**Background**

We are a start-up that watches mountain forests for fire on behalf of fire services. We need a multirotor patrol drone and a wheeled charging station that it lands on between flights, with nobody on site. The first sets must be with crews before the coming fire season, and about 20 a year follow. The maker is a sheet-metal and machining shop. It can't laminate carbon, and this volume carries no moulds or press tools.

**Goals**

- The drone carries our 300 g zoom camera (56 x 56 x 84 mm, two M3 threads 24 mm apart underneath) and 0.8 kg of other payload, and hovers for 15 minutes with both.
- The camera looks from 20 degrees above the horizon to straight down, and 140 degrees to either side.
- A landing up to 75 mm off in any direction still ends with the drone seated and charging.
- A drone that lands with a fifth of its charge left is full within 90 minutes.
- A parked drone stays put in gusts of 25 m/s, also during a power cut.

**Constraints**

- One person lifts the drone: 11 kg at most without payload.
- Drone and station together weigh at most 60 kg and stand at most 1.2 m high. With the drone lifted off, the station rolls through a 1 m gate on hard standing.
- Site supply is 230 V through a 16 A IEC 60309 connector.
- Both live outdoors in rain, frost and dew. The station is sealed to IP43.
- No charging voltage may stand on anything a person can touch until a drone is seated.
- One stop button on the station halts its moving parts and the charging, and keeps a parked drone's rotors from turning.

The designer's answer:

**What has to fly**

I start with weight, because everything else hangs on it. With the drone at about 9.7 kg and 0.8 kg of payload, hover needs 10.5 x 9.81 = 103 N. I want about twice that for mountain wind.

Four rotors would do it with fewer parts, but a quadcopter falls when one motor stops. With six, the dead rotor's opposite can be throttled back, and four at 34 N still give 136 N. So I take six 5212 motors with 432 mm propellers, on a 950 mm circle. Neighbouring shafts are then 475 mm apart, which leaves 43 mm between the tips. Hover takes about 0.38 N m a motor against 0.45 rated, and full thrust 0.75 against a peak of 0.8.

I estimate 59 A in hover. A six-cell 22 Ah battery, used to 80 per cent, gives 22 x 0.8 / 59 = 0.30 h, or 18 minutes. Full thrust draws about 175 A, so the battery plug is a 180 A type and each arm has a 40 A speed controller. The plug's 3 per cent and the motors' 6 per cent to spare are estimates, so I have to measure both on a thrust stand and cap full thrust to suit.

Carbon is out, so the arms are 25 x 1 mm tubes of 6061. At the outer clamp the moment is 34 N x 329 mm = 11.2 N m. Over a section modulus of 435 mm³ that is 26 MPa, and the motor end rises about 1 mm. Each tube sits in two split clamps between 1.5 mm hub plates, 32 mm apart. A spring pin clocks it. Folding arms would add six joints that a drone living on its station never uses.

The battery, camera and payload hang on a tray under two 12 mm rails. The camera rides on three direct-drive motors with hollow shafts for the leads. A 10 mm balance error of the 300 g camera asks 0.03 N m, against 0.1 N m rated in roll and tilt and 0.15 in pan. Stop pins keep wind from winding up the leads when the power is off. Four soft dampers carry the 0.75 kg gimbal at 20 Hz (4 x 3 N/mm), well under the rotors' 73 Hz in hover.

**Catching a landing 75 mm off**

A closed hangar would keep the rain off, but the propellers sweep 1,382 mm and the gate is 1 m. So the station is an open deck, and the drone has to stand the weather itself.

A passive funnel at 30 degrees would need walls 75 x tan 30 = 43 mm high round each foot. It would neither press the contacts together nor hold the drone in a gust. Four powered arms do all three jobs. They stand open at 39 degrees from upright, then swing inward and sweep the skids sideways. One skid slides over sloped hoods while the other climbs an 18 degree ramp. The hoods' noses leave each seated skid 2 mm of play.

Centring fore and aft would take more drives. Instead each 420 mm brass skid is one pole of the charge over its whole length. At 75 mm off it still covers 32 mm of the farther 60 mm pad, and the skid's tee passes the arm with 1 mm to spare.

Each arm has a 24 V worm gearmotor, 8 N m rated and 10 peak. Pushing half the weight up the ramp, with friction at 0.3, takes about 36 N. I allow 50 N for two arms. With the skid some 60 mm from the pivot that is 1.5 N m each. Closing is limited to 3.7 N m, which at the seated skid's 44 mm lever gives 84 N. With a quarter of the drone's weight, each contact carries about 110 N.

The worm holds without power, where a spur gearbox would need a brake. At 10 N m the M5 cross screw that keys an arm to its 12 mm shaft sees 833 N in each shear plane, or 59 MPa. At the pad's root the closing force reaches 142 N, and two 12 x 9 mm plain bushes carry that at 0.7 MPa. If the power is off, a 3 mm key takes the cross screw out and frees the arm.

**The cabinet under the deck**

Twenty-two steel box tubes, welded, make an eight-sided frame 790 mm across, on four braked castors rated at 50 kg each. Deck, corner panels and side panels lap like shingles and lie on foam. Two side panels have louvres with a fan behind each, and the floor drains through screened plugs.

The mains passes a main switch, a 10 A breaker with a 30 mA trip, a surge arrester and a filter. It then feeds a 25.2 V, 20 A charger, a 24 V supply and a 30 W heater against frost and dew. A 24 V, 1.2 Ah lead battery backs up the 24 V supply, through a third pole of the main switch. A contactor connects the pads only after a 2 mA pilot current has recognised a seated drone. The stop button opens a safety relay, which drops the arms, the fans, the contactor and the pilot. A docked drone arms its motors only while it sees the pilot.

**Making twenty a year**

Without moulds, most flat parts are laser cut, some folded, and two panels are punched for their louvres. Deck arms, forks, clamps and motor mounts are milled from 6061, with cutter-sized inside corners. Hollow or sloped shapes such as hoods, skid tees, pod and dome are sintered from PA12 powder, which needs no draft. The tees also insulate the skids from the legs. Motors, gearmotors, gimbal motors, avionics, switchgear, hinges and castors are bought, which saves time. That the first sets are out before the season isn't shown; delivery times and the changes below decide it.

**Leads, assembly and service**

Battery leads of 16 mm² run through a power module to a board in the hub, with one plug for each arm. The speed controllers' leads run inside the tubes. A charge lead climbs each leg and sags below the pod's grommet, so that rain drips off it.

The frame is welded and coated, then floored and put on its castors. The wired electrical tray slides in from the front. Deck and arm drives are plugged in while the sides are open, and the panels go on last. On the drone, the hub is bolted up loosely, the arms slide in and are pinned, and then the bolts are drawn tight.

The battery slides out at the rear after two straps and three plugs. A door gives a 286 x 192 mm opening for resets and inspection; for larger work a panel comes off.

**Check against the brief**

The changes called for below aren't in the model yet; they hold up its release, the skids' wider stance and the fuses first of all.

- Payload and hover: 18 minutes by estimate against 15; to be tested. The 0.8 kg payload hangs from four M3 holes in the tray, 114 x 30 mm apart, because the pod and its mast fill the middle. It needs 5 mm spacers to clear the strap and the bolt heads, and must leave the arming switch free. At 85 mm behind the centre it asks 0.8 x 9.81 x 0.085 / (4 x 0.411) = 0.41 N more of each rear rotor and as much less of each front one, about 2 per cent of hover thrust.
- Camera: the travel is met, at 30 degrees up, 90 down and 160 to each side. The view isn't clear throughout: the skids cross it when the camera looks down to the side, a leg crosses it at about 130 degrees, and the pod fills it farther round. Is it enough for you that the drone turns itself to clear the view?
- Landing 75 mm off: not met yet. Fore and aft the geometry works only if the drone lands square: one degree of heading moves a tee by 222 x sin 1 = 4 mm, against 1 mm to spare. The tees must be shorter, or the arms farther apart on longer skids. Sideways, I estimate that the drone rocks to about 27 degrees, and it tips at about 29. That is my thinnest margin. The skids and arm drives must stand farther apart. Between drive plates and frame there are 2 x 56 = 112 mm for that, less than the 152 mm that the gate leaves; how far has to be worked out, with wind.
- Recharge in 90 minutes: 17.6 Ah / 20 A = 53 minutes plus the taper; to be tested above freezing, and not met yet in frost. Below 0 °C lithium cells mustn't be charged, and nothing in the model warms them: the drone's battery needs a heater, still to be sized.
- Gusts of 25 m/s: about 0.15 m² x 375 Pa x 1.2 = 68 N, against 0.2 x 440 N = 88 N of friction at the contacts. To be tested. A drone that lands during a power cut would have only its weight to hold it, with 0.2 x 103 = 21 N, so the backup battery closes the arms. In frost I count on half of its 24 V x 1.2 Ah = 29 Wh. With the fans off the station needs about 15 W, so that lasts 0.96 h, and a drone in the air is down within half an hour. During a cut, and after it until the battery has recharged, the station releases no drone. This is to be tested in frost too. The main switch cuts the battery off as well, or the arms could still move.
- Drone mass: about 9.7 kg against 11, to be confirmed on the scales.
- Total mass: about 51 kg against 60, also to be weighed.
- Height: met, 1,058 mm against 1,200.
- Gate: met, 848 mm over the arms at their outer stops against 1,000.
- Supply: met, with the 16 A inlet and about 750 W / 230 V = 3.3 A.
- IP43, and the drone's own life in rain and frost: to be tested.
- Dead contacts: met in the circuit, but for the 2 mA pilot; to be proved at commissioning.
- Stop button: met in the circuit for arms, charging and the two cabinet fans. Parked rotors depend on the drone's software too, which has to disarm them when the pilot drops; that isn't shown until it has been tried on a docked drone. The fans would run on if they were fed straight from the 24 V supply, so theirs goes through the safety relay too: 3.0 A for the arms and 0.3 A for the fans, against contacts for 6 A. The charger's own fan, shut in its case, isn't cut and may run on until it has cooled. That misses the brief: the relay must also drop a contactor in the charger's mains feed. In flight nothing cuts the rotors.

The flight path has no fuse, because a blown one would drop the drone. A short could then start a fire, so one must go in at the battery, rated to pass full thrust and blow only on a short. Each arm needs a smaller one that blows first, so that a shorted speed controller costs one rotor and not the drone. All of them must be able to break the battery's short-circuit current. That current, the types that suit it and the room for six in the hub have to be worked out.

One miss and one trade-off remain. The poles are fixed left and right, so the drone must land facing the right way; if it doesn't, the pilot keeps the contacts dead and it isn't charged. Nor can it arm without the pilot to turn round, so this stays open: the station needs a contactor that swaps the poles. And nothing moves it fore and aft, so it stays where it lands.

design.py (build123d, millimetres) builds the pieces and their assembly, and ends with product, the parts list, where each made piece names the folder of its shop programs. Part 1 of 4:

FILE: design.py
"""Hexacopter on a wheeled charging station."""

import functools
import math

from build123d import *


ON = (Align.CENTER, Align.CENTER, Align.MIN)
UNDER = (Align.CENTER, Align.CENTER, Align.MAX)
CLEAR = {3: 3.4, 4: 4.5, 5: 5.5, 6: 6.6}  # clearance holes
FITTED = {3: 3.1, 4: 4.1, 5: 5.1}  # holes of bolts and pins in shear
CLINCH_HOLE = {3: 4.2, 4: 5.4, 5: 6.4}
RIVET_NUT_HOLE, RIVET_NUT_HEAD = 7, 1
RIVET_HOLE = 4.1
TAPPING_PILOT = 2.3
MILL_R, LEAD_IN = 4.5, 0.5  # milled inside corners; chamfers at the mouths of bores
BUTTON_HOLE, BUTTON_KEY = 22.3, (3.2, 13)  # IEC 60947-5-1 panel hole, and the width and reach of its keyway

# Frame
FRAME_HALF, FRAME_CUT = 395, 79  # half the width, and the cut of each corner
TUBE, TUBE_WALL, TUBE_R, PLINTH_H = 25, 1.5, 2, 50
MITRE = 22.5
CASTOR_H, SHEET = 80, 2
DECK_Z, DECK_T = 430, 3
FLOOR_Z = CASTOR_H + SHEET
PLINTH_Z = FLOOR_Z + PLINTH_H / 2
FRAME_TOP = DECK_Z - DECK_T - RIVET_NUT_HEAD
RING_Z = FRAME_TOP - TUBE / 2
RAIL_L, CORNER_L = 2 * (FRAME_HALF - FRAME_CUT), FRAME_CUT * math.sqrt(2)
CORNER_OUT = (2 * FRAME_HALF - FRAME_CUT) / math.sqrt(2)
POST_L, BEAM_L, BEAM_Y = FRAME_TOP - TUBE - FLOOR_Z - PLINTH_H, 2 * (FRAME_HALF - TUBE), 205
PANEL_SCREW_X, CORNER_SCREW_X, PANEL_SCREW_Z = (-270, 0, 270), (-25, 25), (124, RING_Z)
DECK_SCREW_X, FLOOR_RIVET_X = (-135, 135), (-200, 0, 200)
CASTOR_XY, CASTOR_PITCH, CASTOR_PAD_T, CASTOR_PAD_IN = 305, 48, 6, 265
CASTOR_D, CASTOR_TRAIL = 60, 22
CASTOR_HOLE = 9  # in the floor, with room for the scatter of the welded pads
DRAIN_D, DRAIN_R = 12, 340  # screened plugs in the floor
BLIND_RIVET_D = 4  # body diameter
BLIND_RIVET_GRIP = SHEET + TUBE_WALL
BLIND_RIVET_HEAD = 8.4  # head diameter
BLIND_RIVET_RIM = 0.59  # thickness of the head's rim, over the sheet
BLIND_RIVET_CROWN = 1.7  # height of the head over the sheet
BLIND_RIVET_SINK = 0.0  # depth of the 120 degree countersink, 0 for a dome head
BLIND_RIVET_BULB = 5.8  # diameter of the set blind end
BLIND_RIVET_MANDREL = 2.45  # mandrel diameter

# Skin. Deck, corners and side panels lap like shingles, and lie on foam.
PANEL_HALF, PANEL_BOTTOM, PANEL_TOP = 313, 116, 426.5
PANEL_IN = FRAME_HALF + RIVET_NUT_HEAD
CORNER_IN, WING = CORNER_OUT + RIVET_NUT_HEAD, 24
DECK_HALF, DECK_CUT = 402, 86
LOUVRE_L, LOUVRE_W, LOUVRE_H, LOUVRE_PITCH, LOUVRES = 90, 14, 7, 20, 6
FAN_Z, FAN_SIZE, FAN_T, FAN_PITCH, SCREEN_T, DUCT_T, GUARD_T, GUARD_RISE = 290, 120, 25, 105, 1, 14, 1.6, 4
FAN_BACK = SCREEN_T + DUCT_T + FAN_T
DOOR_X, DOOR_Z, DOOR_W, DOOR_H, DOOR_CUT, DOOR_T = 35, 264, 306, 212, 30, 3
DOOR_LAP, SEAL_T, DOOR_OPEN = 10, 2.8, 110
SEAL_FREE, DECK_GASKET_T = 4, 1.5  # before they are squeezed
STRIP_W, GASKET_HOLE = 16, 10.5  # foam behind the panels, and its holes round the rivet nuts
HINGE_X, HINGE_Z, HINGE, HINGE_PITCH, HINGE_T, KNUCKLE_R = 189, (216, 314), 50, 30, 4, 6
HANDLE_X, HANDLE_Z, HANDLE_SCREWS, HANDLE_L = -55, 320, (-28, -120), 160
TONGUE_L, TONGUE_W, TONGUE_T, TONGUE_LAND, TONGUE_RAMP, SPINDLE = 68, 30, 5, 2.5, 25, 8
HANDLE_BACK = -(SHEET + SEAL_T + DOOR_T)
INLET_X, INLET_Z, INLET_FLANGE, INLET_PITCH, INLET_T, INLET_HOLE = -180, 266, 75, 60, 6, 48  # IEC 60309, 16 A
INLET_DROOP, INLET_REACH = 40, 76
SWITCH_Z = 371
STOP_AT, ANTENNA_AT = (0, 360), (200, 360)  # on the rear panel, the stop button between two rotors' discs
LAMP_AT, LAMP_H = (233, -315), 33
STUD_D, STUD_L = 5, 12  # earth studs
PANEL_STUD_AT, CORNER_STUD_AT, DOOR_STUD_AT = (240, 180), (0, 180), (130, 190)
DECK_STUD_AT, FLOOR_STUD_AT, FRAME_STUD_AT = (-300, 280), (-210, -240), (-353, -283)

# Electrical tray
TRAY_W, TRAY_D, TRAY_Z, TRAY_T, TRAY_FOOT = 460, 420, 112, 1.5, 27
TRAY_SCREWS = [(x, y) for x in (-245, 245) for y in (-150, 150)]
TRAY_STUD_AT = (-210, -150)
DIN_X, DIN_Y, DIN_L, DIN_SCREW_X = 15, -140, 410, (-180, 0, 180)  # EN 60715 rail, 35 x 7.5
DIN_TERMINAL_Y, EARTH_WAYS, EARTH_PITCH = 33, 7, 5
DIN_UNITS = {"Earth terminal": (-165, 36, 30), "Breaker": (-126, 36, 52), "Surge arrester": (-88, 36, 52), "Mains filter": (-50, 36, 52), "Control supply": (5, 70, 42),
             "Safety relay": (53, 22.5, 100), "Charge contactor": (84, 36, 52), "Router": (122, 36, 52), "Heater": (200, 30, 52)}  # place along x, width, height of the terminals
CHARGER_AT, CHARGER_SIZE, CHARGER_PITCH, CHARGER_FLANGE = (-135, 80), (124, 225, 41), (140, 150), (156, 170, 1.5)
BACKUP_AT, BACKUP_SIZE, BACKUP_PITCH, BACKUP_FLANGE = (80, -36), (200, 62, 47), (160, 80), (180, 94, 1.5)
BOARD_T, BOARD_HOLE = 1.6, 3.2
CONTROL_AT, CONTROL_SIZE, CONTROL_PITCH, CONTROL_POST = (100, 80), (180, 110), (170, 100), 10
CONTROL_SOCKETS = {**{f"motor {k + 1}": (-57 + 38 * k, 47) for k in range(4)}, **{f"limit {k + 1}": (-67 + 18 * k + 8 * (k > 3), -47) for k in range(8)},
                   "arm supply": (-82, 32), "supply": (-82, 12), "router": (-82, -8), "door": (-82, -28),
                   "contactor": (82, 32), "fan 1": (82, 16), "fan 2": (82, 0), "lamp": (82, -16), "stop": (82, -32), "charger": (-50, -24), "pads": (40, -24)}

# Deck arms and contacts. A landing may be 75 off in any direction: the arms sweep the skids sideways onto the pads,
# and fore and aft each skid is a contact over its whole length, and still covers both its pads, arms and hoods.
DRIVE_Z = DECK_Z + RIVET_NUT_HEAD
PIVOT_X, PIVOT_Y, PIVOT_H = 266, 110, 45
ARM_OPEN, DECK_ARM_L, DECK_ARM_W, DECK_ARM_HUB = 39, 228, 16, 28
ARM_OVER, ARM_STOP_X = 4, (11, 15.5, 25)  # past open and past flat the arm lies on a stop, clear of the sensor in it
PAD_T, PAD_FROM, FACING_T = 3, 26, 0.5  # with the arm flat, the skid squeezes the pad by the thickness of its facing
SHAFT_D, SHAFT_PLAY, BUSH_D, BUSH_FLANGE, END_PLAY = 12, 0.07, 14, 1, 0.2
DRIVE_PLATE_T, DRIVE_PLATE_X, DRIVE_PLATE_HALF = 4, (186, 314), 190
DRIVE_PLATE_SCREWS = [(x, y) for x in (196, 303) for y in (-180, 0, 180)]
WINDOW_X, WINDOW_HALF = (206, 292), 182
FORK_GAP = DECK_ARM_W / 2 + END_PLAY + BUSH_FLANGE
FORK_FOOT, FORK_TOP, FORK_FLOOR = DRIVE_PLATE_T - PIVOT_H, 20, -17
LUG_W, LUG_T, CHEEK_W, CHEEK_T, CHEEK_BORE, CHEEK_BORE_D = 21, 9, 44, 15, 8, 8
GEAR_FACE = FORK_GAP + CHEEK_T
FORK_SCREWS = [(-6, GEAR_FACE - CHEEK_T / 2), (6, GEAR_FACE - CHEEK_T / 2), (0, -FORK_GAP - LUG_T / 2)]
GEAR_W, GEAR_L, GEAR_T, GEAR_END, GEAR_CAN, GEAR_CAN_L = 40, 58, 33, 18, 31.5, 52
GEAR_HOLES = [(x, z) for x in (-15, 15) for z in (-35, 13)]
GEAR_SHAFT, GEAR_FLAT, GEAR_OUT, GEAR_PILOT = 8, 3, 14, (13.97, 2)  # the pilot centres the gearmotor in the bushes' bore
CAN_Y, CAN_HOLE, CAN_SEAL, CAN_GRIP = GEAR_FACE + GEAR_T / 2, 33, (48, 39), 1
SHAFT_ENDS, SOCKET_END, SOCKET_PLAY, PILOT_END = (-FORK_GAP - LUG_T, 21.5), 9.5, 0.05, -10
CROSS_SINK = 11.2  # ISO 10642 M5
LIMIT_X, LIMIT_TOP, LIMIT_L, FLAG_X = 17.5, -11, 45, 22  # one sensor finds the shut arm, the other the open arm's flag
HOOD_SCREWS, HOOD_TAB_T, HOOD_WALL, HOOD_RAMP, HOOD_BEVEL = [(-7, 66), (7, 66)], 4, 2, 25, 1
SKID_X, SKID_PLAY, NOSE_Z = 222, 2, (-32, -27, -16)
INSULATOR_W, INSULATOR_T, INSULATOR_HALF, INSULATOR_SCREW_Y, INSULATOR_PILOT_L = 30, 8, 34, 27, 6.5
RAMP_L, RAMP_TOE, RAMP_DROP = 60, 1, 0.5
CONTACT_Y, CONTACT_W, CONTACT_L, CONTACT_T, CONTACT_PITCH, CONTACT_SINK = 133, 22, 60, 4, 30, 9
SPACER_D, SPACER_L, COLLAR_D, WASHER_D, WASHER_T = 8, 20, 12, 12, 1  # the spacers carry the current down through the deck
TERMINAL_D, TERMINAL_T, BARREL_D, BARREL_X = 9.5, 1, 5.6, (7.5, 14)  # ring lug M4 for 4 to 6 mm2
INSULATOR_SCREWS = [(SKID_X, y + s * INSULATOR_SCREW_Y) for y in (-CONTACT_Y, CONTACT_Y) for s in (-1, 1)]
CONTACT_STUDS = [(SKID_X, side * (CONTACT_Y + s * CONTACT_PITCH / 2)) for s in (-1, 1) for side in (-1, 1)]  # the inner two take the leads
CONTACT_Z = DRIVE_Z + DRIVE_PLATE_T + INSULATOR_T

# Hub and arms
ARM_Z, ROTOR_R, ROTORS = 928, 475, 6
ARM_D, ARM_WALL, ARM_ROOT = 25, 1, 63
ARM_BORE = ARM_D + 0.2  # drawn tube, 0.1 oversize and anodised, slides in; a slit takes up the play
PLATE_T, HUB_GAP, HUB_R, HUB_LOBE = 1.5, 32, 152, 26
CLAMP_R, CLAMP_W, CLAMP_T, CLAMP_BOLT_Y, CLAMP_SPLIT = (71, 141), 42, 10, 17, 0.5
SPIGOT_L, SPIGOT_W, SPIGOT_H, SPIGOT_PLAY = 20, 6, 1.2, 0.2  # locates and clocks each half clamp in a slot of its plate
HUB_BOTTOM, HUB_TOP = ARM_Z - HUB_GAP / 2 - PLATE_T, ARM_Z + HUB_GAP / 2 + PLATE_T
STANDOFF_R, STANDOFF_D, STANDOFF_THREAD, STANDOFF_EDGE = 120, 6, 9, 0.3
HUB_OPENING, GROMMET_D, PORT_R, PORT_D, PORT_BORE = 120, 40, 92, 14, 10
HUB_WALL_R, HUB_WALL_T = CLAMP_R[0] - CLAMP_T / 2 - 0.2, 1.6
POWER_R, POWER_PITCH, POST_H, POWER_PAD_R = 53, 45, 10, 44  # the arms' plugs lie in line with the tubes
PLUG_PITCH, THROTTLE_AT, POWER_HOLE = 7.2, (39, 22.5), 5.5  # XT60; the throttle plug beside it; the holes of the 16 mm2 leads
POWER_SOCKETS = {"plus": (-10, 0), "minus": (10, 0), "flight controller": (-14, -11), "computer": (12, -11), "gimbal": (0, -14)}
MODULE_Y, MODULE, MODULE_PITCH = 47, (40, 34, 22), 28
WHIP_AT = [(-108, 84), (108, 84)]
DOWEL, ROOT_DOWEL_L, MOUNT_DOWEL_L = 3, 8, 6
MOUNT_H, MOUNT_W, MOUNT_WALL, MOUNT_TOP = 30, 46, 1.6, 3
MOUNT_NOSE, MOUNT_SEAT, MOUNT_BACK, MOUNT_TIP, MOUNT_DOWEL_X = -65, -33, -30, 42, -40
PINCH_X, PINCH_Y, PINCH_LUG, PINCH_END = (-59, -47), 18.5, (-7, 5), -41
SLIT_W, SLIT_SAW, SLIT_END, CABLE_WAY = 1.5, 40, (-50, 30), 18
COVER_SCREWS, COVER_T = [(-26, -19), (-26, 19), (38, 0)], 2
COVER_DRAINS = [(-24, 0), (33, -10), (33, 10)]  # for the rain that the motor's vents let in
FIN_L, FIN_T, FIN_H, FIN_PITCH, FINS = 50, 1.5, 10, 7, 5
ARM_L = ROTOR_R + MOUNT_SEAT - ARM_ROOT
MOTOR_VENT, MOTOR_VENT_D, MOTOR_PORT = 14.5, 8, 12
MOTOR_D, MOTOR_H, MOTOR_CIRCLE = 59, 32, 25  # 5212 outrunner: four M3 on a 25 circle
ESC_SIZE, ESC_X = (46, 26, 14), 5
PROP_HUB, PROP_T, PROP_PITCH, PROP_PILOT, CAP_T = 26, 6, 12, 4, 2  # seat: 4 pilot, two M3 12 apart
BLADE = [(9, 15, 4.6, 0), (24, 19, 4.2, 14), (45, 31, 3.6, 24), (80, 40, 3, 16), (130, 34, 2.4, 10), (185, 23, 1.8, 7), (216, 8, 1, 6)]  # radius, chord, thickness, angle
PROP_ANGLE = (90, 15, 0, 90, 0, 25)

# Dome and avionics
GASKET_T, DOME_R, DOME_H, DOME_WALL, DOME_LUG = 3, 128, 83, 2, 3
DOME_FOOT_D, DOME_FOOT_H = 7, 2  # the screws draw the feet onto the plate, and the foam is squeezed to their height
DOME_LINE = [(114, 19), (107, 44), (82, 66), (54, DOME_H)]  # radius, height
GNSS_D, GNSS_H, GNSS_CIRCLE = 84, 27, 50
DAMPER, DAMPER_HOLE, DAMPER_LIP, DAMPER_AT = 15, 8, (12, 2), [(x, y) for x in (-64, 64) for y in (-37, 37)]
AVIONICS_TRAY = (170, 96)
AVIONICS = {"Flight controller": (-25, (44, 82, 16)), "Companion computer": (24, (42, 82, 20)), "RTK receiver": (-67, (26, 44, 12)), "Radio": (67, (26, 44, 14))}
AVIONICS_Z = HUB_TOP + DAMPER + PLATE_T

# Landing gear
LEG_LEAN, LEG_WALL = 12, 1.5
SKID_D, SKID_WALL, SKID_L, SKID_BOLT_Y = 18, 1, 420, (-17, 17)
SKID_NUT_HOLE, SKID_NUT_DIP, TEE_WINDOW = 6, 25, 14  # the lead's rivet nut, in the middle of the tee
SKID_Z = CONTACT_Z + CONTACT_T + SKID_D / 2
LEG_X = SKID_X - (HUB_BOTTOM - SKID_Z) * math.tan(math.radians(LEG_LEAN))
LEG_DROP = (HUB_BOTTOM - SKID_Z) / math.cos(math.radians(LEG_LEAN))
SOCKET_W, SOCKET_L, SOCKET_SEAT, SOCKET_BOLT_Z, SOCKET_SLIT_END = 30, 78, 22, (-36, -66), (30, -46)
FLANGE_X, FLANGE_W, FLANGE_T, GUSSET_T = (65, 152), 43, 7, 6
TEE_D, TEE_H, TEE_SEAT, TEE_L, TEE_TUBE, TEE_TAPER, TEE_BOLT_Z = 32, 76, 13, 52, 24, (4, 1.5), (32, 62)
TEE_GRIP = TEE_D + 1  # over the bosses; the bolts end within the tee's length, clear of the deck arms
LEG_L = LEG_DROP - SOCKET_SEAT - TEE_SEAT
TIE_Z, LEAD_D = (-350, -240), 5

# Payload
RAIL_D, RAIL_WALL, RAIL_X, RAIL_Z, RAIL_Y = 12, 1, 77.5, 807, (-165, 115)  # 12 mm payload rails at 155 centres
RAIL_BORE = RAIL_D + 0.2  # drawn tube slides through five in a row; slits and set screws take up the play
HANGER_Y, HANGER_W, HANGER_T, HANGER_PITCH, HANGER_EYE = 70, 24, 6, 16, 8.5
BRACE_Z, BRACE_W = (9, 91), 9  # above the rail
RAIL_CLAMP_Y, RAIL_CLAMP_W, RAIL_CLAMP_H, RAIL_CLAMP_PITCH = (-145, -25, 98), 27, 18, 19
PAYLOAD_TOP = RAIL_Z - RAIL_CLAMP_H / 2
PAYLOAD_BOTTOM = PAYLOAD_TOP - PLATE_T
PAYLOAD_HALF, PAYLOAD_Y = 94, (-176, 134)
PAYLOAD_AT, PAYLOAD_PITCH = (0, 85), (114, 30)  # holes for the payload, behind the pod and beside the battery
BATTERY, BATTERY_Y, BATTERY_PAD_T = (91, 200, 64), 30, 2
BATTERY_TOP = PAYLOAD_TOP + BATTERY_PAD_T + BATTERY[2]
BATTERY_PLUG_L = 12
BATTERY_PLUGS = {"flight": ((0, 35), (32, 16)), "charge": ((24, 15), (9, 16)), "balance": ((24, 52), (24, 7))}  # place and size on the rear face
ARMING_AT, ARMING_D, ARMING_L = (-58, 118), 12, 20
STRAP_Y, STRAP_W, STRAP_T = (-42, 82), 20, 1.5
BATTERY_STOPS = [(x, BATTERY_Y - BATTERY[1] / 2 - 3) for x in (-15, 15)]
POD, POD_Y, POD_R, POD_WALL, POD_FLOOR = (134, 76, 90), 23, 26, 2, 3
POD_SCREWS, POD_PORT, POD_LEAD_X, POD_LEAD_Y, GLAND_D = [(x, y) for x in (-57, 57) for y in (-30, 30)], (24, -48), 55, (-12, 0, 12), 8
POD_DRAIN_X, POD_COLLAR_H, DISC_DRAIN_R = 30, 8, 48
MAST_D, MAST_L, MAST_FLANGE, MAST_CIRCLE = 24, 96, 42, 32
DISC_D, DISC_H, DISC_CIRCLE, DISC_COVER_T, EYE_X = 120, 13, 108, 2, 28

# Gimbal
GIMBAL_Y, GIMBAL_PLATE, GIMBAL_DAMPER_PITCH = -130, 84, 64
GIMBAL_D, GIMBAL_H, GIMBAL_CIRCLE, GIMBAL_BORE = 42, 22, 24, 9
BRACKET_T, BRACKET_R = 3, 3
PAN_ARM, ROLL_YOKE, CRADLE = (89, 70), (42, 64), (28, 31)  # from the motor to the flange, and along the flange
BRACKET_PORT, CONTROLLER_Z = 14, 19
CAMERA, CAMERA_PITCH = (56, 84, 56), 24
PIN_D, PIN_R, PAN_PIN_R, PAN_PIN_L, PAN_PIN_ANGLE = 5, 28, 26, 14, 30  # stop pins keep the unpowered motors from winding up the loom
EAR_W, PAN_OPENING = 10, 68  # the ears that carry or meet a pin; the tray's hole round the pan motor and its pins
ROLL_STOPS, TILT_STOPS = (-45, 45), (-95, 35)  # the controller keeps 5 degrees short of these, and within 160 in pan
PAN_STOP = round(180 - 2 * math.degrees(math.asin(PIN_D / 2 / PAN_PIN_R)))
LOOM_D, LOOM_X, LOOM_Y, LOOM_Z, LOOM_TIE_X = 3, -2.5, 1.6, 6.5, 30  # two leads turn out of the pan shaft and lie along the pan arm, above the camera's sweep
PAN_Z = PAYLOAD_TOP + DAMPER
GIMBAL_Z = PAN_Z - GIMBAL_H - BRACKET_T - PAN_ARM[1]


def octagon(w, h, cut):
    x, y = w / 2, h / 2
    return [(cut - x, -y), (x - cut, -y), (x, cut - y), (x, y - cut), (x - cut, y), (cut - x, y), (-x, y - cut), (-x, cut - y)]


def turned(point, angle):
    c, s = math.cos(math.radians(angle)), math.sin(math.radians(angle))
    return point[0] * c - point[1] * s, point[0] * s + point[1] * c


def ring(radius, count, start=0):
    return [turned((radius, 0), start + 360 / count * k) for k in range(count)]


def square(x, y=None):
    return [(i * x / 2, j * (y or x) / 2) for i in (-1, 1) for j in (-1, 1)]


def shifted(points, by):
    return [(x + by[0], y + by[1]) for x, y in points]


def beside_pin(width):
    """The angle from a stop pin to the middle of an arm or ear that lies against it."""
    return math.degrees(math.asin((width + PIN_D) / 2 / PIN_R))


DECK_SCREWS = [*(turned((x, TUBE / 2 - FRAME_HALF), 90 * k) for k in range(4) for x in DECK_SCREW_X), *ring(CORNER_OUT - TUBE / 2, 4, 45), (0, -BEAM_Y), (0, BEAM_Y)]
FLOOR_RIVETS = [turned((x, TUBE / 2 - FRAME_HALF), 90 * k) for k in range(4) for x in FLOOR_RIVET_X]
CASTORS = [turned((CASTOR_XY, -CASTOR_XY), 90 * k) for k in range(4)]
CASTOR_SCREWS = [p for at in CASTORS for p in shifted(square(CASTOR_PITCH), at)]
PANEL_HOLES = [(x, z) for x in PANEL_SCREW_X for z in PANEL_SCREW_Z]
LOUVRE_AT = [(0, FAN_Z + (k - (LOUVRES - 1) / 2) * LOUVRE_PITCH) for k in range(LOUVRES)]
HINGE_HOLES = {side: [(HINGE_X + side * HINGE_PITCH / 2, z + s * HINGE_PITCH / 2) for z in HINGE_Z for s in (-1, 1)] for side in (-1, 1)}
CONTROL_HOLES = [*square(*CONTROL_PITCH), *ring(CONTROL_PITCH[1] / 2, 2, 90)]
CLAMP_BOLTS = [turned((r, s * CLAMP_BOLT_Y), 60 * k) for k in range(ROTORS) for r in CLAMP_R for s in (-1, 1)]
ARM_BOLTS = [p for k, p in enumerate(CLAMP_BOLTS) if k // 4 % 3]
SOCKET_BOLTS = [p for p in CLAMP_BOLTS if p not in ARM_BOLTS]
PORTS = ring(PORT_R, 3, 30)  # rear right, rear left, front
MODULE_SCREWS = shifted(ring(MODULE_PITCH / 2, 2), (0, MODULE_Y))
STANDOFFS = ring(STANDOFF_R, ROTORS, 30)
HANGERS = square(2 * RAIL_X, 2 * HANGER_Y)
HANGER_SCREWS = [(x + s * HANGER_PITCH / 2, y) for x, y in HANGERS for s in (-1, 1)]
RAIL_CLAMPS = [(x, y) for x in (-RAIL_X, RAIL_X) for y in RAIL_CLAMP_Y]
RAIL_BOLTS = [(x + s * RAIL_CLAMP_PITCH / 2, y) for x, y in RAIL_CLAMPS for s in (-1, 1)]
POD_LEADS = [(x, POD_Y + y) for x in (POD_LEAD_X, -POD_LEAD_X) for y in POD_LEAD_Y]
BRACE_HOLES = square(2 * HANGER_Y, BRACE_Z[1] - BRACE_Z[0])
GIMBAL_DAMPERS = shifted(square(GIMBAL_DAMPER_PITCH), (0, GIMBAL_Y))
GIMBAL_HOLES = ring(GIMBAL_CIRCLE / 2, 4, 45)
MOTOR_SEAT = [(GIMBAL_HOLES, CLEAR[3]), ([(0, 0)], BRACKET_PORT)]
PAN_ARM_PIN = turned((PAN_PIN_R, 0), PAN_PIN_ANGLE)
PLATE_PIN = turned((0, -PAN_PIN_R), -PAN_PIN_ANGLE)  # opposite the pan arm's
ROLL_PIN, TILT_PIN = (turned((PIN_R, 0), high + beside_pin(GIMBAL_D)) for _, high in (ROLL_STOPS, TILT_STOPS))
ROLL_EAR, TILT_EAR = (turned(pin, beside_pin(EAR_W) - low) for pin, (low, _) in ((ROLL_PIN, ROLL_STOPS), (TILT_PIN, TILT_STOPS)))
LEG_SOCKET_HOLES = [(r - LEG_X, s * CLAMP_BOLT_Y) for r in CLAMP_R for s in (-1, 1)]


# Station: frame

def frame_tube(length, height, mitre=0, side=(), top=(), bottom=()):
    """A steel tube along x, its outer side toward -y, with holes for rivet nuts and rivets."""
    with BuildPart() as tube:
        with BuildSketch(Plane.YZ):
            RectangleRounded(TUBE, height, TUBE_R)
            RectangleRounded(TUBE - 2 * TUBE_WALL, height - 2 * TUBE_WALL, TUBE_R - TUBE_WALL, mode=Mode.SUBTRACT)
        extrude(amount=length / 2, both=True)
        if mitre:
            with BuildSketch():
                Trapezoid(length, TUBE, 90 - mitre)
            extrude(amount=height, both=True, mode=Mode.INTERSECT)
        for x, z in side:
            with Locations(Pos(x, -TUBE / 2, z) * Rot(90, 0, 0)):
                Hole(RIVET_NUT_HOLE / 2, 2 * TUBE_WALL)
        for x in top:
            with Locations((x, 0, height / 2)):
                Hole(RIVET_NUT_HOLE / 2, 2 * TUBE_WALL)
        for x in bottom:
            with Locations(Pos(x, 0, -height / 2) * Rot(180, 0, 0)):
                Hole(RIVET_HOLE / 2, 2 * TUBE_WALL)
    return tube.part


def make_plinth_rail():
    return frame_tube(RAIL_L, PLINTH_H, MITRE, side=[(x, PANEL_SCREW_Z[0] - PLINTH_Z) for x in PANEL_SCREW_X], bottom=FLOOR_RIVET_X)


def make_plinth_corner():
    return frame_tube(CORNER_L, PLINTH_H, MITRE, side=[(x, PANEL_SCREW_Z[0] - PLINTH_Z) for x in CORNER_SCREW_X])


def make_top_rail():
    return frame_tube(RAIL_L, TUBE, MITRE, side=[(x, 0) for x in PANEL_SCREW_X], top=DECK_SCREW_X)


def make_top_corner():
    return frame_tube(CORNER_L, TUBE, MITRE, side=[(x, 0) for x in CORNER_SCREW_X], top=[0])


def make_post():
    return frame_tube(POST_L, TUBE)


def make_deck_beam():
    return frame_tube(BEAM_L, TUBE, top=[0])


def make_castor_pad():
    inner = FRAME_HALF - TUBE
    knee = (CORNER_OUT - TUBE) * math.sqrt(2) - inner
    with BuildPart() as pad:
        with BuildSketch():
            Polygon((CASTOR_PAD_IN, CASTOR_PAD_IN), (inner, CASTOR_PAD_IN), (inner, knee), (knee, inner), (CASTOR_PAD_IN, inner), align=None)
            with Locations(*shifted(square(CASTOR_PITCH), (CASTOR_XY, CASTOR_XY))):
                Circle(3, mode=Mode.SUBTRACT)  # M6
        extrude(amount=CASTOR_PAD_T)
    return pad.part


def make_floor():
    with BuildPart() as floor:
        with BuildSketch():
            Polygon(*octagon(2 * FRAME_HALF, 2 * FRAME_HALF, FRAME_CUT), align=None)
            for points, d in ((FLOOR_RIVETS, RIVET_HOLE), (CASTOR_SCREWS, CASTOR_HOLE), (TRAY_SCREWS, CLINCH_HOLE[4]), ([FLOOR_STUD_AT], STUD_D), (ring(DRAIN_R, 4), DRAIN_D)):
                with Locations(*points):
                    Circle(d / 2, mode=Mode.SUBTRACT)
        extrude(amount=SHEET)
    return floor.part


# Station: skin. A panel's y is the height above the ground, and its z points outward.

def panel_blank():
    with BuildSketch() as blank:
        with Locations((0, (PANEL_BOTTOM + PANEL_TOP) / 2)):
            Rectangle(2 * PANEL_HALF, PANEL_TOP - PANEL_BOTTOM)
        with Locations(*PANEL_HOLES):
            Circle(CLEAR[5] / 2, mode=Mode.SUBTRACT)
        with Locations(PANEL_STUD_AT):
            Circle(STUD_D / 2, mode=Mode.SUBTRACT)
    return blank.sketch


def door_outline(inset=0):
    return shifted(octagon(DOOR_W - 2 * inset, DOOR_H - 2 * inset, DOOR_CUT - inset * (2 - math.sqrt(2))), (DOOR_X, DOOR_Z))


def make_front_panel():
    with BuildPart() as panel:
        with BuildSketch():
            add(panel_blank())
            Polygon(*door_outline(DOOR_LAP), align=None, mode=Mode.SUBTRACT)
            for points, d in (([(INLET_X, INLET_Z)], INLET_HOLE), (shifted(square(INLET_PITCH), (INLET_X, INLET_Z)), CLINCH_HOLE[4]), (HINGE_HOLES[1], CLINCH_HOLE[5])):
                with Locations(*points):
                    Circle(d / 2, mode=Mode.SUBTRACT)
        extrude(amount=SHEET)
    return panel.part


def make_rear_panel():
    with BuildPart() as panel:
        with BuildSketch():
            add(panel_blank())
            with Locations(STOP_AT, ANTENNA_AT):
                Circle(BUTTON_HOLE / 2, mode=Mode.SUBTRACT)
            with Locations(STOP_AT):
                Rectangle(*BUTTON_KEY, align=(Align.CENTER, Align.MIN), mode=Mode.SUBTRACT)
        extrude(amount=SHEET)
    return panel.part


def make_vent_panel():
    with BuildPart() as hood:
        with BuildSketch(Plane.YZ):
            Polygon((-LOUVRE_W / 2, 0), (LOUVRE_W / 2, 0), (-LOUVRE_W / 2, LOUVRE_H), align=None)
        extrude(amount=LOUVRE_L / 2, both=True)
        with BuildSketch(Plane.XZ):
            Trapezoid(LOUVRE_L, LOUVRE_H, 45, align=(Align.CENTER, Align.MIN))
        extrude(amount=LOUVRE_W, both=True, mode=Mode.INTERSECT)
    with BuildPart() as panel:
        with BuildSketch():
            add(panel_blank())
            with Locations(*shifted(square(FAN_PITCH), (0, FAN_Z))):
                Circle(CLEAR[4] / 2, mode=Mode.SUBTRACT)
        extrude(amount=SHEET)
        with Locations(*[(x, y, SHEET) for x, y in LOUVRE_AT]):
            add(hood.part)
        with Locations(*LOUVRE_AT):
            add(hood.part, mode=Mode.SUBTRACT)
    return panel.part


def make_fan_duct():
    with BuildPart() as duct:
        with BuildSketch():
            RectangleRounded(FAN_SIZE, FAN_SIZE, 6)
            Polygon(*octagon(FAN_SIZE - 4, FAN_SIZE - 4, 18), align=None, mode=Mode.SUBTRACT)
            with Locations(*square(FAN_PITCH)):
                Circle(CLEAR[4] / 2, mode=Mode.SUBTRACT)
        extrude(amount=DUCT_T)
    return duct.part


def make_corner_panel(switch=False):
    knee = (PANEL_IN + SHEET) * math.sqrt(2) - CORNER_IN + SHEET / 2 * math.tan(math.radians(MITRE))
    wing = turned((WING, 0), -45)
    with BuildPart() as panel:
        with BuildSketch(Plane.XZ.offset(-PANEL_TOP)):
            with BuildLine():
                FilletPolyline((-knee - wing[0], SHEET / 2 + wing[1]), (-knee, SHEET / 2), (knee, SHEET / 2), (knee + wing[0], SHEET / 2 + wing[1]), radius=1.5 * SHEET)
            trace(line_width=SHEET)
        extrude(amount=PANEL_TOP - PANEL_BOTTOM, dir=(0, -1, 0))
        with Locations(*[(x, z, SHEET) for x in CORNER_SCREW_X for z in PANEL_SCREW_Z]):
            Hole(CLEAR[5] / 2)
        with Locations((*CORNER_STUD_AT, SHEET)):
            Hole(STUD_D / 2)
        if switch:
            with Locations((0, SWITCH_Z, SHEET)):
                Hole(BUTTON_HOLE / 2)
                Box(*BUTTON_KEY, 4 * SHEET, align=(Align.CENTER, Align.MIN, Align.CENTER), mode=Mode.SUBTRACT)
    return panel.part


def make_switch_panel():
    return make_corner_panel(switch=True)


def make_deck():
    with BuildPart() as deck:
        with BuildSketch() as plan:
            Polygon(*octagon(2 * DECK_HALF, 2 * DECK_HALF, DECK_CUT), align=None)
            fillet(plan.vertices(), 8)
            with Locations(*ring(sum(WINDOW_X) / 2, 2)):
                RectangleRounded(WINDOW_X[1] - WINDOW_X[0], 2 * WINDOW_HALF, 6, mode=Mode.SUBTRACT)
            for points, d in (([turned(p, a) for a in (0, 180) for p in DRIVE_PLATE_SCREWS], RIVET_NUT_HOLE), ([LAMP_AT], BUTTON_HOLE), (DECK_SCREWS, CLEAR[5]), ([DECK_STUD_AT], STUD_D)):
                with Locations(*points):
                    Circle(d / 2, mode=Mode.SUBTRACT)
        extrude(amount=DECK_T)
    return deck.part


def make_deck_gasket():
    with BuildPart() as gasket:
        with BuildSketch():
            Polygon(*octagon(2 * FRAME_HALF, 2 * FRAME_HALF, FRAME_CUT), align=None)
            offset(amount=-TUBE, kind=Kind.INTERSECTION, mode=Mode.SUBTRACT)
            with GridLocations(0, 2 * BEAM_Y, 1, 2):
                Rectangle(BEAM_L + TUBE, TUBE)
            with Locations(*DECK_SCREWS):
                Circle(GASKET_HOLE / 2, mode=Mode.SUBTRACT)
        extrude(amount=DECK_GASKET_T)
    return gasket.part


def foam_strip(length, holes):
    with BuildPart() as strip:
        with BuildSketch():
            Rectangle(length, STRIP_W)
            with Locations(*[(x, 0) for x in holes]):
                Circle(GASKET_HOLE / 2, mode=Mode.SUBTRACT)
        extrude(amount=DECK_GASKET_T)
    return strip.part


def make_panel_gasket():
    return foam_strip(RAIL_L - 2 * DECK_GASKET_T, PANEL_SCREW_X)


def make_corner_gasket():
    """Its ends fill the bends of the corner panel."""
    return foam_strip(CORNER_L + 4 * DECK_GASKET_T, CORNER_SCREW_X)


def make_door():
    with BuildPart() as door:
        with BuildSketch() as plan:
            Polygon(*door_outline(), align=None)
            fillet(plan.vertices(), 6)
            for points, d in (([(HANDLE_X, HANDLE_Z)], BUTTON_HOLE), ([(HANDLE_X, HANDLE_Z + z) for z in HANDLE_SCREWS], CLEAR[4]), (HINGE_HOLES[-1], CLINCH_HOLE[5]), ([DOOR_STUD_AT], STUD_D)):
                with Locations(*points):
                    Circle(d / 2, mode=Mode.SUBTRACT)
        extrude(amount=DOOR_T)
    return door.part


def make_door_seal():
    with BuildPart() as seal:
        with BuildSketch():
            Polygon(*door_outline(1), align=None)
            Polygon(*door_outline(DOOR_LAP - 1), align=None, mode=Mode.SUBTRACT)
        extrude(amount=SEAL_FREE)
    return seal.part


def make_hinge_shim():
    with BuildPart() as shim:
        with BuildSketch():
            RectangleRounded(HINGE - HINGE_PITCH, HINGE, 3)
            with GridLocations(0, HINGE_PITCH, 1, 2):
                Circle(CLEAR[5] / 2, mode=Mode.SUBTRACT)
        extrude(amount=SEAL_T + DOOR_T)
    return shim.part


def make_latch_tongue():
    with BuildPart() as tongue:
        with BuildSketch() as plan:
            Circle(TONGUE_W / 2)
            Rectangle(TONGUE_L, TONGUE_W, align=(Align.MAX, Align.CENTER))
            fillet(plan.vertices().group_by(Axis.X)[0], 3)
            Rectangle(SPINDLE + 0.2, SPINDLE + 0.2, mode=Mode.SUBTRACT)
        extrude(amount=TONGUE_T)
        for edge in (Pos(0, TONGUE_W / 2, TONGUE_LAND) * Rot(-TONGUE_RAMP, 0, 0), Pos(-TONGUE_L, 0, TONGUE_LAND) * Rot(0, -TONGUE_RAMP, 0)):
            split(bisect_by=Plane(edge), keep=Keep.BOTTOM)  # ramps that draw the door onto its seal
    return tongue.part


def make_electrical_tray():
    x, low, high = (TRAY_W + TRAY_T) / 2, FLOOR_Z + TRAY_T / 2, TRAY_Z - TRAY_T / 2
    with BuildPart() as tray:
        with BuildSketch(Plane.XZ):
            with BuildLine():
                FilletPolyline((-x - TRAY_FOOT, low), (-x, low), (-x, high), (x, high), (x, low), (x + TRAY_FOOT, low), radius=1.5 * TRAY_T)
            trace(line_width=TRAY_T)
        extrude(amount=TRAY_D / 2, both=True)
        for points, d in ((TRAY_SCREWS, CLEAR[4]), ([(DIN_X + x, DIN_Y) for x in DIN_SCREW_X] + shifted(square(*CHARGER_PITCH), CHARGER_AT) + BACKUP_SCREWS, CLINCH_HOLE[4]),
                          (shifted(CONTROL_HOLES, CONTROL_AT), CLINCH_HOLE[3]), ([TRAY_STUD_AT], STUD_D)):
            with Locations(*[(*p, TRAY_Z) for p in points]):
                Hole(d / 2)
    return tray.part


def make_controller_board():
    with BuildPart() as board:
        with BuildSketch():
            Rectangle(*CONTROL_SIZE)
            with Locations(*CONTROL_HOLES):
                Circle(BOARD_HOLE / 2, mode=Mode.SUBTRACT)
        extrude(amount=BOARD_T)
    return board.part


# Station: deck arms. Fork and hood lie about the pivot, with y toward the gearmotor.

def on_drive_plate(points):
    return [(PIVOT_X + s * x, s * (PIVOT_Y + y)) for s in (-1, 1) for x, y in points]


def make_drive_plate():
    with BuildPart() as plate:
        with BuildSketch():
            with Locations((sum(DRIVE_PLATE_X) / 2, 0)):
                RectangleRounded(DRIVE_PLATE_X[1] - DRIVE_PLATE_X[0], 2 * DRIVE_PLATE_HALF, 6)
            for points, d in ((DRIVE_PLATE_SCREWS + on_drive_plate(FORK_SCREWS), CLEAR[5]), (on_drive_plate([(0, CAN_Y)]), CAN_HOLE),
                              (CONTACT_STUDS, COLLAR_D + 0.5), (INSULATOR_SCREWS, CLEAR[3]),
                              (on_drive_plate(ring(LIMIT_X, 2)), 8), (on_drive_plate(HOOD_SCREWS), 3)):  # the last two are tapped M8 x 1 and M3
                with Locations(*points):
                    Circle(d / 2, mode=Mode.SUBTRACT)
        extrude(amount=DRIVE_PLATE_T)
    return plate.part


def make_drive_gasket():
    with BuildPart() as gasket:
        with BuildSketch():
            with Locations((sum(DRIVE_PLATE_X) / 2, 0)):
                RectangleRounded(DRIVE_PLATE_X[1] - DRIVE_PLATE_X[0], 2 * DRIVE_PLATE_HALF, 6)
            with Locations((sum(WINDOW_X) / 2, 0)):
                RectangleRounded(WINDOW_X[1] - WINDOW_X[0], 2 * WINDOW_HALF, 6, mode=Mode.SUBTRACT)
            with Locations(*DRIVE_PLATE_SCREWS):
                Circle(GASKET_HOLE / 2, mode=Mode.SUBTRACT)
        extrude(amount=DECK_GASKET_T)
    return gasket.part


def make_can_seal():
    """Stuck under the drive plate and stretched over the gearmotor's can."""
    with BuildPart() as seal:
        with BuildSketch():
            RectangleRounded(*CAN_SEAL, 10)
            Circle((GEAR_CAN - CAN_GRIP) / 2, mode=Mode.SUBTRACT)
        extrude(amount=PAD_T)
    return seal.part


def make_pivot_fork():
    with BuildPart() as fork:
        with BuildSketch(Plane.XZ.offset(-FORK_GAP)) as cheek:
            with Locations((0, FORK_FOOT)):
                Rectangle(CHEEK_W, FORK_TOP - FORK_FOOT, align=(Align.CENTER, Align.MIN))
            fillet(cheek.vertices().group_by(Axis.Y)[-1], 6)
        extrude(amount=-CHEEK_T)
        with BuildSketch(Plane.XZ.offset(-FORK_GAP)):
            Circle(LUG_W / 2)
            Rectangle(LUG_W, -FORK_FOOT, align=(Align.CENTER, Align.MAX))
        extrude(amount=2 * FORK_GAP + LUG_T)
        with Locations((0, 0, FORK_FLOOR)):
            Box(CHEEK_W, 2 * FORK_GAP, PIVOT_H, align=ON, mode=Mode.SUBTRACT)
        Cylinder(BUSH_D / 2, 2 * CHEEK_W, rotation=(90, 0, 0), mode=Mode.SUBTRACT)  # H7, in line
        chamfer(fork.faces().sort_by(Axis.Y)[-1].inner_wires()[0].edges(), LEAD_IN)
        with Locations(*[Pos(x, FORK_GAP, z) * Rot(90, 0, 0) for x, z in GEAR_HOLES]):
            Cylinder(CHEEK_BORE_D / 2, CHEEK_BORE, align=UNDER, mode=Mode.SUBTRACT)
            Cylinder(CLEAR[4] / 2, CHEEK_T, align=UNDER, mode=Mode.SUBTRACT)
        with Locations(*[(x, y, FORK_FOOT) for x, y in FORK_SCREWS]):
            Cylinder(2.5, 12, align=ON, mode=Mode.SUBTRACT)  # M5
    return fork.part


def d_section(play=0):
    with BuildSketch() as section:
        Circle(GEAR_SHAFT / 2 + play)
        with Locations((GEAR_FLAT + play, 0)):
            Rectangle(GEAR_SHAFT, 2 * GEAR_SHAFT, align=(Align.MIN, Align.CENTER), mode=Mode.SUBTRACT)
    return section.sketch


def make_pivot_shaft():
    mouth = GEAR_SHAFT / 2 + LEAD_IN
    with BuildPart() as shaft:
        with Locations((0, 0, SHAFT_ENDS[0])):
            Cylinder((SHAFT_D - SHAFT_PLAY) / 2, SHAFT_ENDS[1] - SHAFT_ENDS[0], align=ON)
        chamfer(shaft.edges().filter_by(GeomType.CIRCLE), LEAD_IN)
        with Locations((0, 0, SHAFT_ENDS[1])):
            CounterSinkHole(GEAR_FLAT, mouth, SHAFT_ENDS[1] - PILOT_END, 90)  # the broach's pilot, with room for twice its chips
        with BuildSketch(Plane.XY.offset(SOCKET_END)):
            add(d_section(SOCKET_PLAY))
        extrude(amount=SHAFT_ENDS[1], mode=Mode.SUBTRACT)
        Cylinder(2.5, 2 * SHAFT_D, rotation=(0, 90, 0), mode=Mode.SUBTRACT)  # M5
    return shaft.part


CROSS_SCREW = Rot(0, -ARM_OPEN, 0) * Pos(FLAG_X, 0, 0) * Rot(0, 90, 0)


def make_deck_arm():
    """The cross screw's head faces upward when the arm is shut: a 3 mm key takes it out, and frees the arm from its worm."""
    low, high = -DECK_ARM_W / 2, FLAG_X / math.tan(math.radians(ARM_OPEN))
    flag = [turned(p, ARM_OPEN) for p in ((0, low), (FLAG_X, low), (FLAG_X, high), (0, 0))]
    with BuildPart() as arm:
        with BuildSketch(Plane.XZ) as side:
            Circle(DECK_ARM_HUB / 2)
            with Locations((0, (DECK_ARM_L - DECK_ARM_W / 2) / 2)):
                SlotOverall(DECK_ARM_L + DECK_ARM_W / 2, DECK_ARM_W, rotation=90)
            Polygon(*flag, align=None)  # lies over the outer sensor when the arm is open
            corner = side.vertices().sort_by_distance((*flag[1], 0))[0]
            fillet([v for v in side.vertices() if v.Y < DECK_ARM_L / 2 and v != corner and (v.Y > 5 or v.X > 0)], 8)
            fillet(side.vertices().sort_by_distance((*flag[1], 0))[0], 1.5)
            Circle(SHAFT_D / 2, mode=Mode.SUBTRACT)  # H7
        extrude(amount=DECK_ARM_W / 2, both=True)
        chamfer([e for e in arm.edges().filter_by(GeomType.CIRCLE) if e.radius == SHAFT_D / 2], LEAD_IN)
        with Locations(CROSS_SCREW):
            CounterSinkHole(FITTED[5] / 2, CROSS_SINK / 2, FLAG_X + DECK_ARM_HUB, 90)  # the screw drives in double shear
    return arm.part


def arm_strip(thickness):
    with BuildPart() as strip:
        with BuildSketch():
            RectangleRounded(DECK_ARM_L - DECK_ARM_W / 2 - PAD_FROM, DECK_ARM_W, 2, align=(Align.MIN, Align.CENTER))
        extrude(amount=thickness)
    return strip.part


def make_arm_pad():
    return arm_strip(PAD_T)


def make_arm_stop():
    """Stands round a limit sensor, and takes the arm or its flag at the end of travel."""
    inner, knee, outer = ARM_STOP_X
    slope = math.radians(ARM_OVER)
    seat = [(x, -DECK_ARM_W / 2 / math.cos(slope) - x * math.tan(slope)) for x in (outer, knee)]
    with BuildPart() as stop:
        with BuildSketch(Plane.XZ):
            Polygon((inner, FORK_FOOT), (outer, FORK_FOOT), *seat, (inner, seat[1][1] - knee + inner), align=None)
        extrude(amount=DECK_ARM_W / 2, both=True)
        with Locations((LIMIT_X, 0, FORK_FOOT)):
            Cylinder(4.2, PIVOT_H, align=ON, mode=Mode.SUBTRACT)
    return stop.part


def make_right_hood():
    """Covers cheek and gearmotor. The closing arm pushes a skid over the roof, and the steep nose drops it on the middle of its pad."""
    half, eave, nose = CHEEK_W / 2 + 0.5 + HOOD_WALL, FORK_TOP + 0.5 + HOOD_WALL, SKID_X + SKID_D / 2 + SKID_PLAY - PIVOT_X
    mouth, room = Plane.XZ.offset(-FORK_GAP - 1), CHEEK_T + GEAR_T
    with BuildPart() as hood:
        with BuildSketch(mouth) as gable:
            Polygon((-half, FORK_FOOT), (half, FORK_FOOT), (half, eave + 2 * half * math.tan(math.radians(HOOD_RAMP))), (-half, eave),
                    (nose, NOSE_Z[2]), (nose, NOSE_Z[1]), (-half, NOSE_Z[0]), align=None)
            fillet([v for v in gable.vertices() if v.Y > 0], 4)
        extrude(amount=-room - HOOD_WALL)
        chamfer([e for end in hood.faces().filter_by(Axis.Y) for e in end.edges() if e.center().Z > FORK_FOOT + 1], HOOD_BEVEL)
        with BuildSketch(mouth):
            with Locations((0, FORK_TOP + 0.5)):
                RectangleRounded(CHEEK_W + 1, 2 * GEAR_L, 6, align=(Align.CENTER, Align.MAX))
        extrude(amount=-room, mode=Mode.SUBTRACT)
        with BuildSketch(Plane.XY.offset(FORK_FOOT)):
            with Locations((0, HOOD_SCREWS[0][1] - 1)):
                RectangleRounded(26, 12, 1)
            with Locations(*HOOD_SCREWS):
                Circle(CLEAR[3] / 2, mode=Mode.SUBTRACT)
        extrude(amount=HOOD_TAB_T)
    return hood.part


def make_left_hood():
    with BuildPart() as hood:
        add(mirror(make_right_hood(), Plane.YZ, mode=Mode.PRIVATE))
    return hood.part


def make_contact_rail():
    """Insulates one pad and its studs, and is screwed from below, so that no screw shows beside the pad. A skid that is swept across the deck climbs its ramp."""
    pad, crest = -CONTACT_W / 2 - 0.3, INSULATOR_T + CONTACT_T - RAMP_DROP
    edge, deck = DRIVE_PLATE_X[0] - SKID_X - 0.5, 0.2 - DRIVE_PLATE_T - RIVET_NUT_HEAD
    with BuildPart() as rail:
        with BuildSketch():
            RectangleRounded(INSULATOR_W, 2 * INSULATOR_HALF, 4)
        extrude(amount=INSULATOR_T)
        with BuildSketch(Plane.XZ):
            Polygon((pad, 0), (pad, crest), (pad - 2, crest), (-RAMP_L, deck + RAMP_TOE), (-RAMP_L, deck), (edge, deck), (edge, 0), align=None)
        extrude(amount=CONTACT_L / 2, both=True)
        with GridLocations(0, CONTACT_PITCH, 1, 2):
            Cylinder(COLLAR_D / 2, SPACER_L - INSULATOR_T, align=UNDER)
            Hole(SPACER_D / 2 + 0.2)
        with GridLocations(0, 2 * INSULATOR_SCREW_Y, 1, 2):
            Cylinder(TAPPING_PILOT / 2, INSULATOR_PILOT_L, align=ON, mode=Mode.SUBTRACT)
    return rail.part


def make_contact_pad():
    with BuildPart() as pad:
        with BuildSketch():
            RectangleRounded(CONTACT_W, CONTACT_L, 4)
        extrude(amount=CONTACT_T)
        with Locations(*[(0, s * CONTACT_PITCH / 2, CONTACT_T) for s in (-1, 1)]):
            CounterSinkHole(CLEAR[4] / 2, CONTACT_SINK / 2, counter_sink_angle=90)
    return pad.part


def hub_plate(*holes):
    with BuildPart() as plate:
        with BuildSketch() as plan:
            Polygon(*[turned((HUB_R, s * HUB_LOBE), 60 * k) for k in range(ROTORS) for s in (-1, 1)], align=None)
            fillet(plan.vertices(), 10)
            for radius in CLAMP_R:
                with PolarLocations(radius, ROTORS):
                    SlotOverall(SPIGOT_L + SPIGOT_PLAY, SPIGOT_W + SPIGOT_PLAY, rotation=90, mode=Mode.SUBTRACT)
            for points, d in ((SOCKET_BOLTS + STANDOFFS, CLEAR[3]), (PORTS, PORT_D), *holes):
                with Locations(*points):
                    Circle(d / 2, mode=Mode.SUBTRACT)
        extrude(amount=PLATE_T)
    return plate.part


def make_lower_plate():
    return hub_plate((ARM_BOLTS, CLINCH_HOLE[3]), (square(POWER_PITCH) + HANGER_SCREWS + MODULE_SCREWS, CLEAR[3]), (WHIP_AT, 6.5), ([(0, 0)], GROMMET_D))


def make_upper_plate():
    return hub_plate((ARM_BOLTS, CLEAR[3]), (DAMPER_AT, DAMPER_HOLE), ([(0, 0)], HUB_OPENING))  # the arms' plugs are reached through the opening


def make_hub_wall():
    """Keeps the rain from the power board and from the room under the dome."""
    with BuildPart() as wall:
        with BuildSketch():
            Circle(HUB_WALL_R)
            Circle(HUB_WALL_R - HUB_WALL_T, mode=Mode.SUBTRACT)
        extrude(amount=HUB_GAP / 2, both=True)
        with PolarLocations(HUB_WALL_R, ROTORS):
            Cylinder(ARM_D / 2 + 0.25, CLAMP_T, rotation=(0, 90, 0), mode=Mode.SUBTRACT)
    return wall.part


def make_arm_clamp():
    """One half of a split clamp round a tube along x."""
    with BuildPart() as half:
        with Locations((0, 0, CLAMP_SPLIT / 2)):
            Box(CLAMP_T, CLAMP_W, (HUB_GAP - CLAMP_SPLIT) / 2, align=ON)
        Cylinder(ARM_D / 2, CLAMP_T, rotation=(0, 90, 0), mode=Mode.SUBTRACT)
        with BuildSketch(Plane.XY.offset(HUB_GAP / 2)):
            SlotOverall(SPIGOT_L, SPIGOT_W, rotation=90)
        extrude(amount=SPIGOT_H)
        with Locations((0, 0, HUB_GAP / 2)):
            Hole(DOWEL / 2)
            with GridLocations(0, 2 * CLAMP_BOLT_Y, 1, 2):
                Hole(CLEAR[3] / 2)
    return half.part


def make_hub_standoff():
    with BuildPart() as standoff:
        Cylinder(STANDOFF_D / 2, HUB_GAP, align=ON)
        chamfer(standoff.edges().filter_by(GeomType.CIRCLE), STANDOFF_EDGE)
        with Locations((0, 0, 0), (0, 0, HUB_GAP)):
            Cylinder(1.5, 2 * STANDOFF_THREAD, mode=Mode.SUBTRACT)  # M3
    return standoff.part


def make_power_board():
    with BuildPart() as board:
        with BuildSketch():
            RegularPolygon(POWER_R, 12, major_radius=False, rotation=15)
            with Locations(*square(POWER_PITCH)):
                Circle(BOARD_HOLE / 2, mode=Mode.SUBTRACT)
            with Locations(POWER_SOCKETS["plus"], POWER_SOCKETS["minus"]):
                Circle(POWER_HOLE / 2, mode=Mode.SUBTRACT)  # the battery's leads are soldered in
        extrude(amount=BOARD_T)
    return board.part


def round_tube(d, wall, length, through=(), holes=()):
    """A tube along z from 0. through: (z, angle, d) across both walls; holes: the same in one wall."""
    with BuildPart() as tube:
        with BuildSketch():
            Circle(d / 2)
            Circle(d / 2 - wall, mode=Mode.SUBTRACT)
        extrude(amount=length)
        for z, angle, size in (*holes, *through, *[(z, a + 180, s) for z, a, s in through]):
            with Locations(Pos(0, 0, z) * Rot(0, 0, angle) * Rot(0, 90, 0)):
                Cylinder(size / 2, d, align=ON, mode=Mode.SUBTRACT)
    return tube.part


ARM_TUBE_HOLES = [(CLAMP_R[0] - ARM_ROOT, 180, FITTED[DOWEL]), (ROTOR_R + MOUNT_DOWEL_X - ARM_ROOT, 270, FITTED[DOWEL])]
LEG_HOLES = [(z, 90, FITTED[4]) for z in (*(z - TEE_SEAT for z in TEE_BOLT_Z), *(LEG_L + SOCKET_SEAT + z for z in SOCKET_BOLT_Z))]
SKID_HOLES, SKID_NUT_HOLES = [(SKID_L / 2 + y, 0, FITTED[3]) for y in SKID_BOLT_Y], [(SKID_L / 2, SKID_NUT_DIP, SKID_NUT_HOLE)]
SKID_TERMINAL = Rot(0, 90 + SKID_NUT_DIP, 0) * Rot(0, 0, 180) * Pos(0, 0, SKID_D / 2)  # in the tee: z out of the skid, x along the lug


def make_arm_tube():
    return round_tube(ARM_D, ARM_WALL, ARM_L, holes=ARM_TUBE_HOLES)


def pod_plan(inset=0):
    with BuildSketch() as plan:
        with Locations((MOUNT_BACK + inset, 0)):
            Rectangle(MOUNT_TIP - MOUNT_W / 2 - MOUNT_BACK - inset, MOUNT_W - 2 * inset, align=(Align.MIN, Align.CENTER))
        with Locations((MOUNT_TIP - MOUNT_W / 2, 0)):
            Circle(MOUNT_W / 2 - inset)
    return plan.sketch


def make_motor_mount():
    with BuildPart() as mount:
        extrude(pod_plan(), amount=MOUNT_H / 2, both=True)
        with BuildSketch(Plane.YZ.offset(MOUNT_BACK)):
            RectangleRounded(MOUNT_H, MOUNT_H, 5)
        extrude(amount=MOUNT_NOSE - MOUNT_BACK)
        with Locations((MOUNT_NOSE, 0, PINCH_LUG[0])):
            Box(PINCH_END - MOUNT_NOSE, MOUNT_W / 2, PINCH_LUG[1] - PINCH_LUG[0], align=Align.MIN)
        with BuildSketch(Plane.XY.offset(-MOUNT_H / 2)) as pocket:
            add(pod_plan(MOUNT_WALL))
            with Locations(*COVER_SCREWS):
                Circle(3.6, mode=Mode.SUBTRACT)
            offset(amount=-MILL_R, kind=Kind.ARC)
            offset(amount=MILL_R, kind=Kind.ARC)
        extrude(amount=MOUNT_H - MOUNT_TOP, mode=Mode.SUBTRACT)
        with Locations(Pos(MOUNT_NOSE, 0, 0) * Rot(0, 90, 0)):
            Cylinder(ARM_BORE / 2, MOUNT_SEAT - MOUNT_NOSE, align=ON, mode=Mode.SUBTRACT)
            Cylinder(CABLE_WAY / 2, MOUNT_BACK - MOUNT_NOSE + 4, align=ON, mode=Mode.SUBTRACT)
            Cone(ARM_BORE / 2 + LEAD_IN, ARM_BORE / 2, LEAD_IN, align=ON, mode=Mode.SUBTRACT)
        with BuildSketch():
            with Locations(SLIT_END):
                Circle(SLIT_SAW / 2)
                Rectangle(SLIT_SAW, SLIT_SAW, align=(Align.MAX, Align.CENTER))
        extrude(amount=SLIT_W / 2, both=True, mode=Mode.SUBTRACT)
        with Locations(*[(x, PINCH_Y, 0) for x in PINCH_X]):
            Cylinder(CLEAR[3] / 2, MOUNT_H, align=ON, mode=Mode.SUBTRACT)
            Cylinder(1.5, MOUNT_H, align=UNDER, mode=Mode.SUBTRACT)  # M3
        with Locations(Pos(MOUNT_DOWEL_X, 0, 0) * Rot(90, 0, 0)):
            Cylinder(DOWEL / 2, MOUNT_H, align=ON, mode=Mode.SUBTRACT)
        for points, d in ((ring(MOTOR_CIRCLE / 2, 4), CLEAR[3]), (square(2 * MOTOR_VENT), MOTOR_VENT_D), ([(0, 0)], MOTOR_PORT)):
            with Locations(*[(*p, MOUNT_H / 2) for p in points]):
                Hole(d / 2, MOUNT_TOP)
        with Locations(*[(*p, -MOUNT_H / 2) for p in COVER_SCREWS]):
            Cylinder(1.5, 8, align=ON, mode=Mode.SUBTRACT)  # M3
    return mount.part


def make_esc_cover():
    with BuildPart() as cover:
        with BuildSketch():
            add(pod_plan())
            with Locations(*COVER_SCREWS, *COVER_DRAINS):
                Circle(CLEAR[3] / 2, mode=Mode.SUBTRACT)
        extrude(amount=-COVER_T)
        with Locations((ESC_X, 0, -COVER_T)):
            with GridLocations(0, FIN_PITCH, 1, FINS):
                Box(FIN_L, FIN_T, FIN_H, align=UNDER)
    return cover.part


def make_propeller_cap():
    with BuildPart() as cap:
        with BuildSketch():
            Circle(PROP_HUB / 2)
            with Locations(*ring(PROP_PITCH / 2, 2, 90)):
                Circle(CLEAR[3] / 2, mode=Mode.SUBTRACT)
        extrude(amount=CAP_T)
    return cap.part


def make_dome():
    with BuildSketch(Plane.XZ) as skin:
        with BuildLine():
            line = FilletPolyline((DOME_R, DOME_WALL), *DOME_LINE, (-10, DOME_H), radius=28)
            Polyline(line @ 1, (-10, -10), (DOME_R, -10), line @ 0)
        make_face()
    with BuildPart() as solid:
        with BuildSketch(Plane.XZ):
            add(skin.sketch_local)
            Rectangle(DOME_R, DOME_H, align=Align.MIN, mode=Mode.INTERSECT)
        revolve(axis=Axis.Z)
    with BuildPart() as room:
        with BuildSketch(Plane.XZ):
            add(skin.sketch_local)
            offset(amount=-DOME_WALL)
            Rectangle(DOME_R - 6, DOME_H, align=Align.MIN, mode=Mode.INTERSECT)
        revolve(axis=Axis.Z)
        with Locations(*STANDOFFS):
            Cylinder(6.5, DOME_H, align=ON, mode=Mode.SUBTRACT)  # wells of the screws
    with BuildPart() as dome:
        add(solid.part)
        add(room.part, mode=Mode.SUBTRACT)
        with Locations(*STANDOFFS):
            Cylinder(DOME_FOOT_D / 2, DOME_FOOT_H, align=UNDER)
        with Locations(*[(*p, DOME_LUG) for p in STANDOFFS]):
            Cylinder(4.5, DOME_H, align=ON, mode=Mode.SUBTRACT)
            Hole(CLEAR[3] / 2, DOME_LUG + DOME_FOOT_H)
        for points, d in ((ring(GNSS_CIRCLE / 2, 3), CLEAR[3]), ([(0, 0)], 14)):
            with Locations(*[(*p, DOME_H) for p in points]):
                Hole(d / 2, 2 * DOME_WALL)
    return dome.part


def make_dome_gasket():
    with BuildPart() as gasket:
        with BuildSketch():
            Circle(DOME_R)
            Circle(2 * STANDOFF_R - DOME_R, mode=Mode.SUBTRACT)
            with Locations(*STANDOFFS):
                Circle(DOME_FOOT_D / 2 + 0.3, mode=Mode.SUBTRACT)
        extrude(amount=GASKET_T)
    return gasket.part


def make_avionics_tray():
    with BuildPart() as tray:
        with BuildSketch() as plan:
            Polygon(*octagon(*AVIONICS_TRAY, 16), align=None)
            fillet(plan.vertices(), 6)
            with Locations(*DAMPER_AT):
                Circle(DAMPER_HOLE / 2, mode=Mode.SUBTRACT)
        extrude(amount=PLATE_T)
    return tray.part
